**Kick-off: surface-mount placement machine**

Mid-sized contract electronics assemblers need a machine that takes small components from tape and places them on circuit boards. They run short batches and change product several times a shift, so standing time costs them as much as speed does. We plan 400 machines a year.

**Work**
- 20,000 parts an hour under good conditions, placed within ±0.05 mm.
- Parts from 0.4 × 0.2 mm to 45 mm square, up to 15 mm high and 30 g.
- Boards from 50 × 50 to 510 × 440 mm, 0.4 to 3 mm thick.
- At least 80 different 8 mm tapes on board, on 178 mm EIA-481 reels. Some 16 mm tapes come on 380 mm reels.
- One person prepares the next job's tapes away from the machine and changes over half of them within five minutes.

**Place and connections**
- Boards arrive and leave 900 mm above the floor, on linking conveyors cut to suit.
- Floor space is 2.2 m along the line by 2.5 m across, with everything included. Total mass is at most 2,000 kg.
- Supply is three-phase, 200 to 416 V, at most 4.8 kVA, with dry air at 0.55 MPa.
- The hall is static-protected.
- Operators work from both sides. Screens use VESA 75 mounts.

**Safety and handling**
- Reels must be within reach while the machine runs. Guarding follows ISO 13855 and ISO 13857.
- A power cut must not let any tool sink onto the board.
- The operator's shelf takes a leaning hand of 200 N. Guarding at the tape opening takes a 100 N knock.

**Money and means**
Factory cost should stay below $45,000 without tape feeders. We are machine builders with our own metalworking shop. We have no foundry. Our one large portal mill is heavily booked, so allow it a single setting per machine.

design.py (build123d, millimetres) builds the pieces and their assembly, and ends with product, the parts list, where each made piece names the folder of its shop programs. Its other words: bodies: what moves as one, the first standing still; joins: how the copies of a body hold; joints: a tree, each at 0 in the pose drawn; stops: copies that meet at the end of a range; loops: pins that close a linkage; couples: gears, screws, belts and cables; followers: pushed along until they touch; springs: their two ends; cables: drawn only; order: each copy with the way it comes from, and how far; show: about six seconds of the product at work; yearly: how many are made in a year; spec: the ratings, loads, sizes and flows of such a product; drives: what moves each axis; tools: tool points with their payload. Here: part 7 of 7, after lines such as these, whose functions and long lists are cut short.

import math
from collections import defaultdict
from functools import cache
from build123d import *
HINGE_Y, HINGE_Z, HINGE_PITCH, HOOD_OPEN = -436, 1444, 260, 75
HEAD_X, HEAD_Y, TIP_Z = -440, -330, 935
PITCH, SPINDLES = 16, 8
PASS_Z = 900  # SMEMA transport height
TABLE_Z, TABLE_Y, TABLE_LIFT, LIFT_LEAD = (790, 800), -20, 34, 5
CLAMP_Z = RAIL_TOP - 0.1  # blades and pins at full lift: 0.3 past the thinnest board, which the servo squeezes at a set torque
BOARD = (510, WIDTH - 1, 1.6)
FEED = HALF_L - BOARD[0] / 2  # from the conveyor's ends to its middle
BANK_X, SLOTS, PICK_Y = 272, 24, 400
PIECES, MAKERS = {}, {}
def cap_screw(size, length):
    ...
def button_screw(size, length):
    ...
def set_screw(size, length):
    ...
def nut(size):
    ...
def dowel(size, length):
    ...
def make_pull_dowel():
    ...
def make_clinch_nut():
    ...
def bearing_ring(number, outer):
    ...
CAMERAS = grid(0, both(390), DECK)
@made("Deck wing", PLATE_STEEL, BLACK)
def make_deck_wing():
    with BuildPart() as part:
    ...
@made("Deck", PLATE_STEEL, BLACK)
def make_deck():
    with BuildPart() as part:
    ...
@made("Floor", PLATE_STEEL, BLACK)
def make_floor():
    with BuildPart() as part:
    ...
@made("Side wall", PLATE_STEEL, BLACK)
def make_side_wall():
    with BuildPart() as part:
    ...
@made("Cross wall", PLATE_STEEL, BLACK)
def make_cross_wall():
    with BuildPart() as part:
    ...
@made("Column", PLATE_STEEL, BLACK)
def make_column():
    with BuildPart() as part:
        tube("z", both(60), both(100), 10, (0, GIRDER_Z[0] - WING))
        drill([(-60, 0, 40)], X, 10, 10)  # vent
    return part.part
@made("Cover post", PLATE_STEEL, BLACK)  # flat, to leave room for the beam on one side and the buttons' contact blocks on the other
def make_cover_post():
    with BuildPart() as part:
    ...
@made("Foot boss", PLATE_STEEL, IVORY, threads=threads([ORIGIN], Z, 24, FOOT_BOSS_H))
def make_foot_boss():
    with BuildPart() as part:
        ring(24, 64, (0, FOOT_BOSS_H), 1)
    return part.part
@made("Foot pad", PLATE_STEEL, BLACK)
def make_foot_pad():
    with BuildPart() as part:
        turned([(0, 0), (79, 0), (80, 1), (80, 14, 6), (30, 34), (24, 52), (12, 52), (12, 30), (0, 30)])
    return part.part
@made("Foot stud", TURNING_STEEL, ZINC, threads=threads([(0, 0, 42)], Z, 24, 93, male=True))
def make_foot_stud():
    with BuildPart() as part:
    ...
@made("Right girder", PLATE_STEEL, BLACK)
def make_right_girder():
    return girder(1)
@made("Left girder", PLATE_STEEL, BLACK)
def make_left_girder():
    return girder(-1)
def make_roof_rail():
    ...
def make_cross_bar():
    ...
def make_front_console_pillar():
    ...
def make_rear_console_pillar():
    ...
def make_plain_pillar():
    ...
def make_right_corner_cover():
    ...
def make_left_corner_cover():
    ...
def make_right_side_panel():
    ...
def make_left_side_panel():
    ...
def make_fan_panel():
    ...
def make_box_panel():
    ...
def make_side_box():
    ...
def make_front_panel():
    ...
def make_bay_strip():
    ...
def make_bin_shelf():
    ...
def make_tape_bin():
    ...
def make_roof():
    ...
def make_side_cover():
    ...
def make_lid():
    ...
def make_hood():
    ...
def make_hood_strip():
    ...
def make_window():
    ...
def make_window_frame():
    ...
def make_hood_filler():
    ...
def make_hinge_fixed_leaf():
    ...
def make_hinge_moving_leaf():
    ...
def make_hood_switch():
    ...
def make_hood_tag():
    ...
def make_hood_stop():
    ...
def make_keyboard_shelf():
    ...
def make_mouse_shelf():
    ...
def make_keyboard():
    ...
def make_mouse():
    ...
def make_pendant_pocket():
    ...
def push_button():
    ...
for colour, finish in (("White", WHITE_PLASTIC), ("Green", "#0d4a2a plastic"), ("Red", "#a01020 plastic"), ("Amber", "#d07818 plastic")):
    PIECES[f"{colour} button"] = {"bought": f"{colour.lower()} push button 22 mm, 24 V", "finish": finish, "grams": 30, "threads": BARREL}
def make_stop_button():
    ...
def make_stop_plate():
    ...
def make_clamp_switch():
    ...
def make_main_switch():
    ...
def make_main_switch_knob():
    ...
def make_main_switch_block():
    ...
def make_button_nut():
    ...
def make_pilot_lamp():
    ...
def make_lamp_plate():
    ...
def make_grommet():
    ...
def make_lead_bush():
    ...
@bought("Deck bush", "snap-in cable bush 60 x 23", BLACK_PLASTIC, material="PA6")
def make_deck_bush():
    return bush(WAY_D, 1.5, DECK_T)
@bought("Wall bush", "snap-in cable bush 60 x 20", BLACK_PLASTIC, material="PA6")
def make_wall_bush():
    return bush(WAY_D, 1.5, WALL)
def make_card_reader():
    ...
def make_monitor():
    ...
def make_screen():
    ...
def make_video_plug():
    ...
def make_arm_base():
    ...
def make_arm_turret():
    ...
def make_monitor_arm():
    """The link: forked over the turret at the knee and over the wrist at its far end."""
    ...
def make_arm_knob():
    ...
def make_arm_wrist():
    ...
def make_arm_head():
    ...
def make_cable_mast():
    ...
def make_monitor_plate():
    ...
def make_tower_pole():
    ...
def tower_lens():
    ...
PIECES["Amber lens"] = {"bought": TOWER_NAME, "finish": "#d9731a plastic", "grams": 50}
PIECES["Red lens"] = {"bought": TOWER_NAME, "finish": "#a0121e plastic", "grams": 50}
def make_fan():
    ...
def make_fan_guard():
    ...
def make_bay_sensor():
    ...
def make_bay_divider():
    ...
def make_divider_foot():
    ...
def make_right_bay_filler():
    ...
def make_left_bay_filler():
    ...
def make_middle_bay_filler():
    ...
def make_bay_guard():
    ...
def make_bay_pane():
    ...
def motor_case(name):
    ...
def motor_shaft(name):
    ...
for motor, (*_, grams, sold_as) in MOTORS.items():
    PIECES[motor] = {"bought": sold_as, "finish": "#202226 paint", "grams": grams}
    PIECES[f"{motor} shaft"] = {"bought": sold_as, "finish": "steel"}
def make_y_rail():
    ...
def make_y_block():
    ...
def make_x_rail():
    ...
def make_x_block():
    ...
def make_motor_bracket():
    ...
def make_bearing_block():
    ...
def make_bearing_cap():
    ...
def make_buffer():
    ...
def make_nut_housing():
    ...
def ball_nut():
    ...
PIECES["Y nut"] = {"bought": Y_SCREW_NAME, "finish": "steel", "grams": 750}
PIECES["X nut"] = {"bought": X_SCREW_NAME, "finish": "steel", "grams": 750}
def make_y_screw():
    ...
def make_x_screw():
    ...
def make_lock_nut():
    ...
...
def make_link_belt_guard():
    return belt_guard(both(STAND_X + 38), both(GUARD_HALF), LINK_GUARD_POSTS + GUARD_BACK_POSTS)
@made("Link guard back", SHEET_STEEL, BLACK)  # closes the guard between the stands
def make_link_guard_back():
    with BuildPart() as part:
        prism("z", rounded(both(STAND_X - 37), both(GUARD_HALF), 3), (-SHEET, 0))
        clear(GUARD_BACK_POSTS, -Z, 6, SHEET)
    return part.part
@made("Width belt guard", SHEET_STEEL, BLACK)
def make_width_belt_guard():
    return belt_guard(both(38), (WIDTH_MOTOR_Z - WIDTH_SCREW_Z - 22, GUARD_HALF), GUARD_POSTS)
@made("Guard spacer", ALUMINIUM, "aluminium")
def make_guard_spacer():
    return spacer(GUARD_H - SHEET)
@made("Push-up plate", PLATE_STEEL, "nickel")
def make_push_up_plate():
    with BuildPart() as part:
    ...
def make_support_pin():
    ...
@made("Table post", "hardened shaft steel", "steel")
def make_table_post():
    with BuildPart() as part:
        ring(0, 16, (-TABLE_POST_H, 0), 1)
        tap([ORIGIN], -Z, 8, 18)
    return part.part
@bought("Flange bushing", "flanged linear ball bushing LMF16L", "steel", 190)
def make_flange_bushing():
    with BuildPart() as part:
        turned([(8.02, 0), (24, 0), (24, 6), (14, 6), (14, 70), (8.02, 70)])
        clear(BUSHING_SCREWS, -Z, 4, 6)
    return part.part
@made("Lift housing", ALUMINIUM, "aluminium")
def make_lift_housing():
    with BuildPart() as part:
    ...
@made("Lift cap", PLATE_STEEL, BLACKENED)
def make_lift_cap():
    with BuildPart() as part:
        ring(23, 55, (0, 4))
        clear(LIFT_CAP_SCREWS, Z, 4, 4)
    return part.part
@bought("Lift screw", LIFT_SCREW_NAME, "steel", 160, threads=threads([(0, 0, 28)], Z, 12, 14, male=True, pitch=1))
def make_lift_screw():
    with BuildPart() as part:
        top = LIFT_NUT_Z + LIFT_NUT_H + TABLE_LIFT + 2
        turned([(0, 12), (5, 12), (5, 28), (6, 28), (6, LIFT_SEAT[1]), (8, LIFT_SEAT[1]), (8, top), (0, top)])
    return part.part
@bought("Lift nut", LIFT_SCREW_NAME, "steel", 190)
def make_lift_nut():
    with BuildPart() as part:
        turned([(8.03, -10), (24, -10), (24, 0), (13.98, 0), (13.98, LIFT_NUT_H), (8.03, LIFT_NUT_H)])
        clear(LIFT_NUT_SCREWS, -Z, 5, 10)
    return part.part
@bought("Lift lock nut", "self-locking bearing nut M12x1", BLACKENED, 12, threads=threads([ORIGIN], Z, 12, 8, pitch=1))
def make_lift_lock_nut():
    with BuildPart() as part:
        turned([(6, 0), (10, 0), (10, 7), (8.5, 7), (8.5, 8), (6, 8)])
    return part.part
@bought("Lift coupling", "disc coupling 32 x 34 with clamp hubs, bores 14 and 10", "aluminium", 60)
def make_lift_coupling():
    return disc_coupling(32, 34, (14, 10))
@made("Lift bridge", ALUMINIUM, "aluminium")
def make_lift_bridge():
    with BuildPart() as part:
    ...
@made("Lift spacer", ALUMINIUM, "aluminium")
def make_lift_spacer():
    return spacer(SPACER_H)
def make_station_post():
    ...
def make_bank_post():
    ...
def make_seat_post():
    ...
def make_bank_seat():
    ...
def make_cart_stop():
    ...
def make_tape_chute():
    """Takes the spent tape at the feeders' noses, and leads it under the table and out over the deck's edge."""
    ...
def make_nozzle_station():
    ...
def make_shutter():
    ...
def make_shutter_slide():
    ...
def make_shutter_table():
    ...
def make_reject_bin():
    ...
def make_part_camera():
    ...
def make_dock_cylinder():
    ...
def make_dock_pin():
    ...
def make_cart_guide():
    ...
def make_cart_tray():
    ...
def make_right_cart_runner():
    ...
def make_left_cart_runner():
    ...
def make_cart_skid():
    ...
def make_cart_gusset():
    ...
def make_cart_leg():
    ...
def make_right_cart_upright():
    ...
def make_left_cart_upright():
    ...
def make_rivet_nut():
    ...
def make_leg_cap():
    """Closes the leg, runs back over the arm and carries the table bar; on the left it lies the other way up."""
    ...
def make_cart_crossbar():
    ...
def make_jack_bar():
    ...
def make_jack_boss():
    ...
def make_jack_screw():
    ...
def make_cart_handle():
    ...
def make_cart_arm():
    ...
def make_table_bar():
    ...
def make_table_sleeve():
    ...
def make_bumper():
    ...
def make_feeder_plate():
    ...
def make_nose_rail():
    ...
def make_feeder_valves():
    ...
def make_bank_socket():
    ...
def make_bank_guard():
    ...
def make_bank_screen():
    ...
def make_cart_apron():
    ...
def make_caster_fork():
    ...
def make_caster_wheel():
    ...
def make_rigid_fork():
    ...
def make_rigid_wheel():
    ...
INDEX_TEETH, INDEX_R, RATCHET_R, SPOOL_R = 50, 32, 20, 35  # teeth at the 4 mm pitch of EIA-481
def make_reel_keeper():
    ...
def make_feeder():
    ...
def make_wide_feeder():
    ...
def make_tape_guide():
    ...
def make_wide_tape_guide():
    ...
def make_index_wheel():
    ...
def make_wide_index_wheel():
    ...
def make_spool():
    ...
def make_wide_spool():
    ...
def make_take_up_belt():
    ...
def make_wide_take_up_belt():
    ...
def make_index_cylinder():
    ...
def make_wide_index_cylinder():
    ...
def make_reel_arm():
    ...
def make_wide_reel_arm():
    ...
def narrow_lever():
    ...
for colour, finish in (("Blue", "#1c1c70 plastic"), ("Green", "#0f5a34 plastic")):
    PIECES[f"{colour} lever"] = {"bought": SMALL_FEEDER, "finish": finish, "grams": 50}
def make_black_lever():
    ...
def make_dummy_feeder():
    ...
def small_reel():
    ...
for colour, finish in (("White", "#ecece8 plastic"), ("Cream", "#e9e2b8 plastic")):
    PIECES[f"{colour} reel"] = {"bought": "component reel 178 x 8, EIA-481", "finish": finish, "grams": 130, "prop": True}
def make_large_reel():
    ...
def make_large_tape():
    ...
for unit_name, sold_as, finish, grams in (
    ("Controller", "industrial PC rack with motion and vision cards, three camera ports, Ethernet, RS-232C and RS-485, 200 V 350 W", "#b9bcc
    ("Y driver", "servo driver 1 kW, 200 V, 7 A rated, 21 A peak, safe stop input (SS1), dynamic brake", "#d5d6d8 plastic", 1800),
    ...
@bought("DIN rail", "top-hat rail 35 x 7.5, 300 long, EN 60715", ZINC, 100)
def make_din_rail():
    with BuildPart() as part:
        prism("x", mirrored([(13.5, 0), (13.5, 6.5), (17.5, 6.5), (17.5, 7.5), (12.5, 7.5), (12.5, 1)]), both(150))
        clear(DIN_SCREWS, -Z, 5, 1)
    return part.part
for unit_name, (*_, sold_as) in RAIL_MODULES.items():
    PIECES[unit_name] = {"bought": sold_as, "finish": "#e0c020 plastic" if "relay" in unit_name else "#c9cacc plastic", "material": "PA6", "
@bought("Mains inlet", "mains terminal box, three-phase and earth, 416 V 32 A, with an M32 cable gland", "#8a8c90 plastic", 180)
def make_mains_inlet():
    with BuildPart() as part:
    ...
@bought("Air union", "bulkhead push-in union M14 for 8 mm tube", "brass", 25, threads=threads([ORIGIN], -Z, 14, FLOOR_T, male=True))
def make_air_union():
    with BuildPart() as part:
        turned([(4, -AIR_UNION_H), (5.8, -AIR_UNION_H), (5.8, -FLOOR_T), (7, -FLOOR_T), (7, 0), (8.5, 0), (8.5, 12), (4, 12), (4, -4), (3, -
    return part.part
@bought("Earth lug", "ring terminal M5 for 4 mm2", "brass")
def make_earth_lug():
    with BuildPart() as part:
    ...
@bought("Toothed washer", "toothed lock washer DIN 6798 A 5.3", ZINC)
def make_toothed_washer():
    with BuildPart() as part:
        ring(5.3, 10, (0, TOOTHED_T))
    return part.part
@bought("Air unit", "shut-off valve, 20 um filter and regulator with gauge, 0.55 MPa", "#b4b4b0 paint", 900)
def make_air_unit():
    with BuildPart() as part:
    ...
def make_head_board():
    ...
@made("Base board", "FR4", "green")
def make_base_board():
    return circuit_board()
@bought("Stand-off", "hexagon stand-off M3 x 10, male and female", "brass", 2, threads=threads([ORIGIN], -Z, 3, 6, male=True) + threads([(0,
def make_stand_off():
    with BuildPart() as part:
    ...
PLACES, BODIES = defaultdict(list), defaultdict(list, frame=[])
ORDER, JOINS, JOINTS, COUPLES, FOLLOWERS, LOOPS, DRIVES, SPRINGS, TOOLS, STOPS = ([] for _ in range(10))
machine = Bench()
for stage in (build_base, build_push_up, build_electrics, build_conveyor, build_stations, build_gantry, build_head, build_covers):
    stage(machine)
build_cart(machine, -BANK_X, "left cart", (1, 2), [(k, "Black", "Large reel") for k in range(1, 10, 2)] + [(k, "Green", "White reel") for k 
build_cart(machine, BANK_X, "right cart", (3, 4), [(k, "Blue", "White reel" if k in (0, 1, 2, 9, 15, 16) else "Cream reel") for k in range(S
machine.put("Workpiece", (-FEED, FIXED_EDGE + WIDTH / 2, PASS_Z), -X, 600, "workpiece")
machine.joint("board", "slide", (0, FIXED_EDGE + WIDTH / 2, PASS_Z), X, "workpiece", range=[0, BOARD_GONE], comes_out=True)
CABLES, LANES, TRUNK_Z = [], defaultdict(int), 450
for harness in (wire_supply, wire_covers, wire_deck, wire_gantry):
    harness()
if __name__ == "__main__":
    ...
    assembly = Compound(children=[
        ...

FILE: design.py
        *[at * make_stop_cylinder() for at in PLACES["Stop cylinder"]],  # Stop cylinder
        *[at * make_stop_pin() for at in PLACES["Stop pin"]],  # Stop pin
        *[at * make_support_pin() for at in PLACES["Support pin"]],  # Support pin
        *[at * make_tape_chute() for at in PLACES["Tape chute"]],  # Tape chute
        *[at * make_station_post() for at in PLACES["Station post"]],  # Station post
        *[at * make_nozzle_station() for at in PLACES["Nozzle station"]],  # Nozzle station
        *[at * make_large_nozzle() for at in PLACES["Large nozzle"]],  # Large nozzle
        *[at * make_fine_nozzle() for at in PLACES["Fine nozzle"]],  # Fine nozzle
        *[at * make_shutter_slide() for at in PLACES["Shutter slide"]],  # Shutter slide
        *[at * make_shutter_table() for at in PLACES["Shutter table"]],  # Shutter table
        *[at * make_shutter() for at in PLACES["Shutter"]],  # Shutter
        *[at * make_reject_bin() for at in PLACES["Reject bin"]],  # Reject bin
        *[at * make_part_camera() for at in PLACES["Part camera"]],  # Part camera
        *[at * make_bank_post() for at in PLACES["Bank post"]],  # Bank post
        *[at * make_bank_socket() for at in PLACES["Bank socket"]],  # Bank socket
        *[at * make_feeder_plate() for at in PLACES["Feeder plate"]],  # Feeder plate
        *[at * make_pull_dowel() for at in PLACES["Pull dowel"]],  # Pull dowel
        *[at * make_nose_rail() for at in PLACES["Nose rail"]],  # Nose rail
        *[at * make_feeder_valves() for at in PLACES["Feeder valves"]],  # Feeder valves
        *[at * make_bank_guard() for at in PLACES["Bank guard"]],  # Bank guard
        *[at * make_bank_screen() for at in PLACES["Bank screen"]],  # Bank screen
        *[at * make_cart_guide() for at in PLACES["Cart guide"]],  # Cart guide
        *[at * make_cart_stop() for at in PLACES["Cart stop"]],  # Cart stop
        *[at * make_seat_post() for at in PLACES["Seat post"]],  # Seat post
        *[at * make_bank_seat() for at in PLACES["Bank seat"]],  # Bank seat
        *[at * make_dock_cylinder() for at in PLACES["Dock cylinder"]],  # Dock cylinder
        *[at * make_dock_pin() for at in PLACES["Dock pin"]],  # Dock pin
        *[at * make_divider_foot() for at in PLACES["Divider foot"]],  # Divider foot
        *[at * make_bay_divider() for at in PLACES["Bay divider"]],  # Bay divider
        *[at * make_middle_bay_filler() for at in PLACES["Middle bay filler"]],  # Middle bay filler
        *[at * make_y_rail() for at in PLACES["Y rail"]],  # Y rail
        *[at * make_y_block() for at in PLACES["Y block"]],  # Y block
        *[at * make_y_screw() for at in PLACES["Y screw"]],  # Y screw
        *[at * ball_nut() for at in PLACES["Y nut"]],  # Y nut
        *[at * make_nut_housing() for at in PLACES["Nut housing"]],  # Nut housing
        *[at * make_bearing_block() for at in PLACES["Bearing block"]],  # Bearing block
        *[at * make_buffer() for at in PLACES["Buffer"]],  # Buffer
        *[at * bearing_ring("7003", False) for at in PLACES["Bearing 7003 inner"]],  # Bearing 7003 inner
        *[at * bearing_ring("7003", True) for at in PLACES["Bearing 7003 outer"]],  # Bearing 7003 outer
        *[at * make_bearing_cap() for at in PLACES["Bearing cap"]],  # Bearing cap
        *[at * make_lock_nut() for at in PLACES["Lock nut"]],  # Lock nut
        *[at * bearing_ring("6003", False) for at in PLACES["Bearing 6003 inner"]],  # Bearing 6003 inner
        *[at * bearing_ring("6003", True) for at in PLACES["Bearing 6003 outer"]],  # Bearing 6003 outer
        *[at * make_motor_bracket() for at in PLACES["Motor bracket"]],  # Motor bracket
        *[at * make_coupling() for at in PLACES["Coupling"]],  # Coupling
        *[at * motor_case("Y motor") for at in PLACES["Y motor"]],  # Y motor
        *[at * motor_shaft("Y motor") for at in PLACES["Y motor shaft"]],  # Y motor shaft
        *[at * make_limit_switch() for at in PLACES["Limit switch"]],  # Limit switch
        *[at * make_right_saddle() for at in PLACES["Right saddle"]],  # Right saddle
        *[at * make_left_saddle() for at in PLACES["Left saddle"]],  # Left saddle
        *[at * make_beam() for at in PLACES["Beam"]],  # Beam
        *[at * make_x_rail() for at in PLACES["X rail"]],  # X rail
        *[at * make_x_block() for at in PLACES["X block"]],  # X block
        *[at * make_x_screw() for at in PLACES["X screw"]],  # X screw
        *[at * ball_nut() for at in PLACES["X nut"]],  # X nut
        *[at * motor_case("X motor") for at in PLACES["X motor"]],  # X motor
        *[at * motor_shaft("X motor") for at in PLACES["X motor shaft"]],  # X motor shaft
        *[at * make_chain_tray() for at in PLACES["Chain tray"]],  # Chain tray
        *[at * make_clinch_nut() for at in PLACES["Clinch nut"]],  # Clinch nut
        *[at * make_y_chain() for at in PLACES["Y chain"]],  # Y chain
        *[at * make_chain_end() for at in PLACES["Chain end"]],  # Chain end
        *[at * make_x_chain() for at in PLACES["X chain"]],  # X chain
        *[at * make_chain_mast() for at in PLACES["Chain mast"]],  # Chain mast
        *[at * make_spindle_housing() for at in PLACES["Spindle housing"]],  # Spindle housing
        *[at * bearing_ring("6700", False) for at in PLACES["Bearing 6700 inner"]],  # Bearing 6700 inner
        *[at * bearing_ring("6700", True) for at in PLACES["Bearing 6700 outer"]],  # Bearing 6700 outer
        *[at * make_bearing_sleeve() for at in PLACES["Bearing sleeve"]],  # Bearing sleeve
        *[at * make_inner_sleeve() for at in PLACES["Inner sleeve"]],  # Inner sleeve
        *[at * make_spline_nut() for at in PLACES["Spline nut"]],  # Spline nut
        *[at * make_spindle_pulley() for at in PLACES["Spindle pulley"]],  # Spindle pulley
        *[at * make_cheek() for at in PLACES["Cheek"]],  # Cheek
        *[at * make_motor_shelf() for at in PLACES["Motor shelf"]],  # Motor shelf
        *[at * make_motor_nut_plate() for at in PLACES["Motor nut plate"]],  # Motor nut plate
        *[at * motor_case("R motor") for at in PLACES["R motor"]],  # R motor
        *[at * motor_shaft("R motor") for at in PLACES["R motor shaft"]],  # R motor shaft
        *[at * make_r_pulley() for at in PLACES["R pulley"]],  # R pulley
        *[at * r_belt() for at in PLACES["R belt"]],  # R belt
        *[at * make_lifter() for at in PLACES["Lifter"]],  # Lifter
        *[at * make_spindle_seal() for at in PLACES["Spindle seal"]],  # Spindle seal
        *[at * bearing_ring("684", False) for at in PLACES["Bearing 684 inner"]],  # Bearing 684 inner
        *[at * bearing_ring("684", True) for at in PLACES["Bearing 684 outer"]],  # Bearing 684 outer
        *[at * make_rack() for at in PLACES["Rack"]],  # Rack
        *[at * make_spline_shaft() for at in PLACES["Spline shaft"]],  # Spline shaft
        *[at * make_buffer_spring() for at in PLACES["Buffer spring"]],  # Buffer spring
        *[at * make_nozzle_holder() for at in PLACES["Nozzle holder"]],  # Nozzle holder
        *[at * make_nozzle_clip() for at in PLACES["Nozzle clip"]],  # Nozzle clip
        *[at * make_return_spring() for at in PLACES["Return spring"]],  # Return spring
        *[at * make_air_cap() for at in PLACES["Air cap"]],  # Air cap
        *[at * make_z_block() for at in PLACES["Z block"]],  # Z block
        *[at * make_rack_bush() for at in PLACES["Rack bush"]],  # Rack bush
        *[at * motor_case("Z motor") for at in PLACES["Z motor"]],  # Z motor
        *[at * motor_shaft("Z motor") for at in PLACES["Z motor shaft"]],  # Z motor shaft
        *[at * make_pinion() for at in PLACES["Pinion"]],  # Pinion
        *[at * make_manifold() for at in PLACES["Manifold"]],  # Manifold

        *[at * make_air_fitting() for at in PLACES["Air fitting"]],  # Air fitting
        *[at * make_ejector() for at in PLACES["Ejector"]],  # Ejector
        *[at * make_head_guard() for at in PLACES["Head guard"]],  # Head guard
        *[at * make_mark_camera() for at in PLACES["Mark camera"]],  # Mark camera
        *[at * make_head_plate() for at in PLACES["Head plate"]],  # Head plate
        *[at * make_chain_plate() for at in PLACES["Chain plate"]],  # Chain plate
        *[at * make_head_board() for at in PLACES["Head board"]],  # Head board
        *[at * make_nozzle() for at in PLACES["Nozzle"]],  # Nozzle
        *[at * make_cross_bar() for at in PLACES["Cross bar"]],  # Cross bar
        *[at * make_roof_rail() for at in PLACES["Roof rail"]],  # Roof rail
        *[at * make_right_side_panel() for at in PLACES["Right side panel"]],  # Right side panel
        *[at * make_front_panel() for at in PLACES["Front panel"]],  # Front panel
        *[at * make_bay_strip() for at in PLACES["Bay strip"]],  # Bay strip
        *[at * make_bin_shelf() for at in PLACES["Bin shelf"]],  # Bin shelf
        *[at * make_tape_bin() for at in PLACES["Tape bin"]],  # Tape bin
        *[at * make_right_corner_cover() for at in PLACES["Right corner cover"]],  # Right corner cover
        *[at * make_left_corner_cover() for at in PLACES["Left corner cover"]],  # Left corner cover
        *[at * make_front_console_pillar() for at in PLACES["Front console pillar"]],  # Front console pillar
        *[at * push_button() for at in PLACES["Green button"]],  # Green button
        *[at * make_button_nut() for at in PLACES["Button nut"]],  # Button nut
        *[at * push_button() for at in PLACES["White button"]],  # White button
        *[at * push_button() for at in PLACES["Red button"]],  # Red button
        *[at * push_button() for at in PLACES["Amber button"]],  # Amber button
        *[at * make_stop_plate() for at in PLACES["Stop plate"]],  # Stop plate
        *[at * make_stop_button() for at in PLACES["Stop button"]],  # Stop button
        *[at * make_clamp_switch() for at in PLACES["Clamp switch"]],  # Clamp switch
        *[at * make_grommet() for at in PLACES["Grommet"]],  # Grommet
        *[at * make_keyboard_shelf() for at in PLACES["Keyboard shelf"]],  # Keyboard shelf
        *[at * make_mouse_shelf() for at in PLACES["Mouse shelf"]],  # Mouse shelf
        *[at * make_main_switch() for at in PLACES["Main switch"]],  # Main switch
        *[at * make_main_switch_knob() for at in PLACES["Main switch knob"]],  # Main switch knob
        *[at * make_main_switch_block() for at in PLACES["Main switch block"]],  # Main switch block
        *[at * make_pilot_lamp() for at in PLACES["Pilot lamp"]],  # Pilot lamp
        *[at * make_lamp_plate() for at in PLACES["Lamp plate"]],  # Lamp plate
        *[at * make_card_reader() for at in PLACES["Card reader"]],  # Card reader
        *[at * make_pendant_pocket() for at in PLACES["Pendant pocket"]],  # Pendant pocket
        *[at * make_plain_pillar() for at in PLACES["Plain pillar"]],  # Plain pillar
        *[at * make_hood_switch() for at in PLACES["Hood switch"]],  # Hood switch
        *[at * make_right_bay_filler() for at in PLACES["Right bay filler"]],  # Right bay filler
        *[at * make_bay_sensor() for at in PLACES["Bay sensor"]],  # Bay sensor
        *[at * make_left_bay_filler() for at in PLACES["Left bay filler"]],  # Left bay filler
        *[at * make_hood_stop() for at in PLACES["Hood stop"]],  # Hood stop
        *[at * make_left_side_panel() for at in PLACES["Left side panel"]],  # Left side panel
        *[at * make_rear_console_pillar() for at in PLACES["Rear console pillar"]],  # Rear console pillar
        *[at * make_bay_guard() for at in PLACES["Bay guard"]],  # Bay guard
        *[at * make_bay_pane() for at in PLACES["Bay pane"]],  # Bay pane
        *[at * make_fan_panel() for at in PLACES["Fan panel"]],  # Fan panel
        *[at * make_fan() for at in PLACES["Fan"]],  # Fan
        *[at * make_fan_guard() for at in PLACES["Fan guard"]],  # Fan guard
        *[at * make_box_panel() for at in PLACES["Box panel"]],  # Box panel
        *[at * make_side_box() for at in PLACES["Side box"]],  # Side box
        *[at * make_roof() for at in PLACES["Roof"]],  # Roof
        *[at * make_side_cover() for at in PLACES["Side cover"]],  # Side cover
        *[at * make_lid() for at in PLACES["Lid"]],  # Lid
        *[at * make_tower_pole() for at in PLACES["Tower pole"]],  # Tower pole
        *[at * tower_lens() for at in PLACES["Amber lens"]],  # Amber lens
        *[at * tower_lens() for at in PLACES["Red lens"]],  # Red lens
        *[at * make_lead_bush() for at in PLACES["Lead bush"]],  # Lead bush
        *[at * make_hood_filler() for at in PLACES["Hood filler"]],  # Hood filler
        *[at * make_hood() for at in PLACES["Hood"]],  # Hood
        *[at * make_window() for at in PLACES["Window"]],  # Window
        *[at * make_window_frame() for at in PLACES["Window frame"]],  # Window frame
        *[at * make_hood_tag() for at in PLACES["Hood tag"]],  # Hood tag
        *[at * make_hood_strip() for at in PLACES["Hood strip"]],  # Hood strip
        *[at * make_hinge_moving_leaf() for at in PLACES["Hinge moving leaf"]],  # Hinge moving leaf
        *[at * make_hinge_fixed_leaf() for at in PLACES["Hinge fixed leaf"]],  # Hinge fixed leaf
        *[at * make_monitor_arm() for at in PLACES["Monitor arm"]],  # Monitor arm
        *[at * make_arm_base() for at in PLACES["Arm base"]],  # Arm base
        *[at * make_arm_turret() for at in PLACES["Arm turret"]],  # Arm turret
        *[at * make_arm_knob() for at in PLACES["Arm knob"]],  # Arm knob
        *[at * make_arm_wrist() for at in PLACES["Arm wrist"]],  # Arm wrist
        *[at * make_arm_head() for at in PLACES["Arm head"]],  # Arm head
        *[at * make_monitor_plate() for at in PLACES["Monitor plate"]],  # Monitor plate
        *[at * make_cable_mast() for at in PLACES["Cable mast"]],  # Cable mast
        *[at * make_keyboard() for at in PLACES["Keyboard"]],  # Keyboard
        *[at * make_mouse() for at in PLACES["Mouse"]],  # Mouse
        *[at * make_monitor() for at in PLACES["Monitor"]],  # Monitor
        *[at * make_screen() for at in PLACES["Screen"]],  # Screen
        *[at * make_video_plug() for at in PLACES["Video plug"]],  # Video plug
        *[at * make_cart_tray() for at in PLACES["Cart tray"]],  # Cart tray
        *[at * make_right_cart_runner() for at in PLACES["Right cart runner"]],  # Right cart runner
        *[at * make_left_cart_runner() for at in PLACES["Left cart runner"]],  # Left cart runner
        *[at * make_cart_skid() for at in PLACES["Cart skid"]],  # Cart skid
        *[at * make_cart_gusset() for at in PLACES["Cart gusset"]],  # Cart gusset
        *[at * make_jack_bar() for at in PLACES["Jack bar"]],  # Jack bar
        *[at * make_jack_boss() for at in PLACES["Jack boss"]],  # Jack boss
        *[at * make_cart_leg() for at in PLACES["Cart leg"]],  # Cart leg
        *[at * make_cart_crossbar() for at in PLACES["Cart crossbar"]],  # Cart crossbar
        *[at * make_leg_cap() for at in PLACES["Leg cap"]],  # Leg cap
        *[at * make_right_cart_upright() for at in PLACES["Right cart upright"]],  # Right cart upright
        *[at * make_left_cart_upright() for at in PLACES["Left cart upright"]],  # Left cart upright
        *[at * make_cart_handle() for at in PLACES["Cart handle"]],  # Cart handle
        *[at * make_cart_arm() for at in PLACES["Cart arm"]],  # Cart arm
        *[at * make_rivet_nut() for at in PLACES["Rivet nut"]],  # Rivet nut
        *[at * make_jack_screw() for at in PLACES["Jack screw"]],  # Jack screw
        *[at * make_caster_fork() for at in PLACES["Caster fork"]],  # Caster fork
        *[at * make_caster_wheel() for at in PLACES["Caster wheel"]],  # Caster wheel
        *[at * make_rigid_fork() for at in PLACES["Rigid fork"]],  # Rigid fork
        *[at * make_rigid_wheel() for at in PLACES["Rigid wheel"]],  # Rigid wheel
        *[at * make_table_bar() for at in PLACES["Table bar"]],  # Table bar
        *[at * make_bumper() for at in PLACES["Bumper"]],  # Bumper
        *[at * make_table_sleeve() for at in PLACES["Table sleeve"]],  # Table sleeve
        *[at * make_cart_apron() for at in PLACES["Cart apron"]],  # Cart apron
        *[at * make_wide_feeder() for at in PLACES["Wide feeder"]],  # Wide feeder
        *[at * make_black_lever() for at in PLACES["Black lever"]],  # Black lever
        *[at * make_large_reel() for at in PLACES["Large reel"]],  # Large reel
        *[at * make_large_tape() for at in PLACES["Large tape"]],  # Large tape
        *[at * make_feeder() for at in PLACES["Feeder"]],  # Feeder
        *[at * make_tape_guide() for at in PLACES["Tape guide"]],  # Tape guide
        *[at * make_wide_tape_guide() for at in PLACES["Wide tape guide"]],  # Wide tape guide
        *[at * make_index_wheel() for at in PLACES["Index wheel"]],  # Index wheel
        *[at * make_wide_index_wheel() for at in PLACES["Wide index wheel"]],  # Wide index wheel
        *[at * make_spool() for at in PLACES["Spool"]],  # Spool
        *[at * make_wide_spool() for at in PLACES["Wide spool"]],  # Wide spool
        *[at * make_take_up_belt() for at in PLACES["Take-up belt"]],  # Take-up belt
        *[at * make_wide_take_up_belt() for at in PLACES["Wide take-up belt"]],  # Wide take-up belt
        *[at * make_index_cylinder() for at in PLACES["Index cylinder"]],  # Index cylinder
        *[at * make_wide_index_cylinder() for at in PLACES["Wide index cylinder"]],  # Wide index cylinder
        *[at * make_reel_arm() for at in PLACES["Reel arm"]],  # Reel arm
        *[at * make_wide_reel_arm() for at in PLACES["Wide reel arm"]],  # Wide reel arm
        *[at * make_reel_keeper() for at in PLACES["Reel keeper"]],  # Reel keeper
        *[at * narrow_lever() for at in PLACES["Green lever"]],  # Green lever
        *[at * small_reel() for at in PLACES["White reel"]],  # White reel
        *[at * make_dummy_feeder() for at in PLACES["Dummy feeder"]],  # Dummy feeder
        *[at * narrow_lever() for at in PLACES["Blue lever"]],  # Blue lever
        *[at * small_reel() for at in PLACES["Cream reel"]],  # Cream reel
        *[at * make_workpiece() for at in PLACES["Workpiece"]],  # Workpiece
        *[at * button_screw(4, 12) for at in PLACES["Black screw M4x12"]],  # Black screw M4x12
        *[at * button_screw(4, 14) for at in PLACES["Black screw M4x14"]],  # Black screw M4x14
        *[at * button_screw(4, 16) for at in PLACES["Black screw M4x16"]],  # Black screw M4x16
        *[at * button_screw(4, 8) for at in PLACES["Black screw M4x8"]],  # Black screw M4x8
        *[at * button_screw(5, 10) for at in PLACES["Black screw M5x10"]],  # Black screw M5x10
        *[at * button_screw(8, 20) for at in PLACES["Black screw M8x20"]],  # Black screw M8x20
        *[at * button_screw(3, 10) for at in PLACES["Button screw M3x10"]],  # Button screw M3x10
        *[at * button_screw(3, 6) for at in PLACES["Button screw M3x6"]],  # Button screw M3x6
        *[at * button_screw(3, 8) for at in PLACES["Button screw M3x8"]],  # Button screw M3x8
        *[at * button_screw(4, 10) for at in PLACES["Button screw M4x10"]],  # Button screw M4x10
        *[at * button_screw(4, 12) for at in PLACES["Button screw M4x12"]],  # Button screw M4x12
        *[at * button_screw(4, 16) for at in PLACES["Button screw M4x16"]],  # Button screw M4x16
        *[at * button_screw(4, 20) for at in PLACES["Button screw M4x20"]],  # Button screw M4x20
        *[at * button_screw(4, 6) for at in PLACES["Button screw M4x6"]],  # Button screw M4x6
        *[at * button_screw(4, 8) for at in PLACES["Button screw M4x8"]],  # Button screw M4x8
        *[at * button_screw(5, 10) for at in PLACES["Button screw M5x10"]],  # Button screw M5x10
        *[at * button_screw(5, 12) for at in PLACES["Button screw M5x12"]],  # Button screw M5x12
        *[at * button_screw(5, 14) for at in PLACES["Button screw M5x14"]],  # Button screw M5x14
        *[at * button_screw(6, 10) for at in PLACES["Button screw M6x10"]],  # Button screw M6x10
        *[at * button_screw(6, 12) for at in PLACES["Button screw M6x12"]],  # Button screw M6x12
        *[at * button_screw(6, 16) for at in PLACES["Button screw M6x16"]],  # Button screw M6x16
        *[at * cap_screw(2, 3) for at in PLACES["Cap screw M2x3"]],  # Cap screw M2x3
        *[at * cap_screw(3, 12) for at in PLACES["Cap screw M3x12"]],  # Cap screw M3x12
        *[at * cap_screw(3, 16) for at in PLACES["Cap screw M3x16"]],  # Cap screw M3x16
        *[at * cap_screw(3, 20) for at in PLACES["Cap screw M3x20"]],  # Cap screw M3x20
        *[at * cap_screw(3, 22) for at in PLACES["Cap screw M3x22"]],  # Cap screw M3x22
        *[at * cap_screw(3, 35) for at in PLACES["Cap screw M3x35"]],  # Cap screw M3x35
        *[at * cap_screw(3, 6) for at in PLACES["Cap screw M3x6"]],  # Cap screw M3x6
        *[at * cap_screw(3, 8) for at in PLACES["Cap screw M3x8"]],  # Cap screw M3x8
        *[at * cap_screw(4, 10) for at in PLACES["Cap screw M4x10"]],  # Cap screw M4x10
        *[at * cap_screw(4, 12) for at in PLACES["Cap screw M4x12"]],  # Cap screw M4x12
        *[at * cap_screw(4, 14) for at in PLACES["Cap screw M4x14"]],  # Cap screw M4x14
        *[at * cap_screw(4, 16) for at in PLACES["Cap screw M4x16"]],  # Cap screw M4x16
        *[at * cap_screw(4, 20) for at in PLACES["Cap screw M4x20"]],  # Cap screw M4x20
        *[at * cap_screw(4, 30) for at in PLACES["Cap screw M4x30"]],  # Cap screw M4x30
        *[at * cap_screw(4, 40) for at in PLACES["Cap screw M4x40"]],  # Cap screw M4x40
        *[at * cap_screw(5, 10) for at in PLACES["Cap screw M5x10"]],  # Cap screw M5x10
        *[at * cap_screw(5, 12) for at in PLACES["Cap screw M5x12"]],  # Cap screw M5x12
        *[at * cap_screw(5, 16) for at in PLACES["Cap screw M5x16"]],  # Cap screw M5x16
        *[at * cap_screw(5, 20) for at in PLACES["Cap screw M5x20"]],  # Cap screw M5x20
        *[at * cap_screw(5, 25) for at in PLACES["Cap screw M5x25"]],  # Cap screw M5x25
        *[at * cap_screw(6, 10) for at in PLACES["Cap screw M6x10"]],  # Cap screw M6x10
        *[at * cap_screw(6, 20) for at in PLACES["Cap screw M6x20"]],  # Cap screw M6x20
        *[at * cap_screw(6, 25) for at in PLACES["Cap screw M6x25"]],  # Cap screw M6x25
        *[at * cap_screw(6, 35) for at in PLACES["Cap screw M6x35"]],  # Cap screw M6x35
        *[at * cap_screw(6, 50) for at in PLACES["Cap screw M6x50"]],  # Cap screw M6x50
        *[at * cap_screw(6, 70) for at in PLACES["Cap screw M6x70"]],  # Cap screw M6x70
        *[at * cap_screw(6, 90) for at in PLACES["Cap screw M6x90"]],  # Cap screw M6x90
        *[at * cap_screw(8, 20) for at in PLACES["Cap screw M8x20"]],  # Cap screw M8x20
        *[at * cap_screw(8, 25) for at in PLACES["Cap screw M8x25"]],  # Cap screw M8x25
        *[at * cap_screw(8, 30) for at in PLACES["Cap screw M8x30"]],  # Cap screw M8x30
        *[at * cap_screw(8, 35) for at in PLACES["Cap screw M8x35"]],  # Cap screw M8x35
        *[at * cap_screw(8, 45) for at in PLACES["Cap screw M8x45"]],  # Cap screw M8x45
        *[at * cap_screw(8, 90) for at in PLACES["Cap screw M8x90"]],  # Cap screw M8x90
        *[at * dowel(1.5, 12) for at in PLACES["Dowel 1.5x12"]],  # Dowel 1.5x12
        *[at * dowel(3, 14) for at in PLACES["Dowel 3x14"]],  # Dowel 3x14
        *[at * dowel(8, 20) for at in PLACES["Dowel 8x20"]],  # Dowel 8x20
        *[at * nut(24) for at in PLACES["Nut M24"]],  # Nut M24
        *[at * nut(3) for at in PLACES["Nut M3"]],  # Nut M3
        *[at * nut(4) for at in PLACES["Nut M4"]],  # Nut M4
        *[at * nut(5) for at in PLACES["Nut M5"]],  # Nut M5
        *[at * nut(6) for at in PLACES["Nut M6"]],  # Nut M6
        *[at * set_screw(3, 3) for at in PLACES["Set screw M3x3"]],  # Set screw M3x3
        *[at * set_screw(4, 4) for at in PLACES["Set screw M4x4"]],  # Set screw M4x4
        *[at * set_screw(4, 8) for at in PLACES["Set screw M4x8"]],  # Set screw M4x8
    ])


def nozzles(z, which=range(1, SPINDLES + 1)):
    return {f"z{n}": z for n in which}


def head_to(x, y):
    return {"x": x - HEAD_X, "y": y - HEAD_Y}


def feed(mm):
    turn = round(math.degrees(mm / DRIVE_R))
    return {"board": mm, "front belt": turn, "rear belt": -turn}


PICK, PLACE = PASS_Z - TIP_Z, PASS_Z + BOARD[2] + 1 - TIP_Z
SUPPORT = TABLE_LIFT - (CLAMP_Z - PASS_Z)

product = {
    "name": "SMT placement machine, single gantry, eight spindles",
    "yearly": 400,
    "pieces": PIECES,
    "bodies": BODIES,
    "joins": JOINS,
    "joints": JOINTS,
    "stops": STOPS,
    "loops": LOOPS,
    "couples": COUPLES,
    "followers": FOLLOWERS,
    "springs": SPRINGS,
    "drives": DRIVES,
    "tools": TOOLS,
    "cables": CABLES,
    "order": ORDER,
    "show": [
        {"move": {"front hood": HOOD_OPEN, "board stop": STOP_STROKE, **feed(FEED)}, "seconds": 1.2},
        {"move": {**head_to(BANK_X, -PICK_Y), "push-up": SUPPORT}, "seconds": 0.7},
        {"move": nozzles(PICK), "seconds": 0.3},
        {"move": nozzles(0), "seconds": 0.3},
        {"move": {**head_to(*CAMERAS[0][:2]), **{f"right feeder {n}": 360 / INDEX_TEETH for n in range(9, 17)}}, "seconds": 0.5},
        {"move": {**head_to(-140, -120), "r1": 180, "r5": -90}, "seconds": 0.5},
        {"move": nozzles(PLACE, (1, 2, 3, 4)), "seconds": 0.3},
        {"move": nozzles(0), "seconds": 0.3},
        {"move": {**head_to(140, 150), "r1": 0, "r5": 90}, "seconds": 0.5},
        {"move": nozzles(PLACE, (5, 6, 7, 8)), "seconds": 0.3},
        {"move": nozzles(0), "seconds": 0.3},
        {"move": {"board stop": 0, "push-up": 0, "r5": 0}, "seconds": 0.4},
        {"move": {**feed(2 * FEED), "x": 0, "y": 0}, "seconds": 1.2},
    ],
    "spec": {
        "grams": 1800000,
        "volts": 200,
        "watts": 4800,
        "mates": [["Monitor plate-1", "VESA 75"]],
        "loads": [{"on": "Keyboard shelf-1", "newtons": 200, "way": [0, 0, -1]}, {"on": "Bay divider-1", "newtons": 100, "way": [0, 1, 0]}],  # a leaning hand, a knock
        "flows": [  # the vacuum way through a spindle, from the nozzle's tip to the air cap
            {"of": "air", "bar": 0.8, "in": [HEAD_X + SPINDLE_X[0], HEAD_Y, TIP_Z + 1], "out": [HEAD_X + SPINDLE_X[0], HEAD_Y, TIP_Z + JOURNAL_Z + 20], "bore": 0.6},
        ],
    },
}
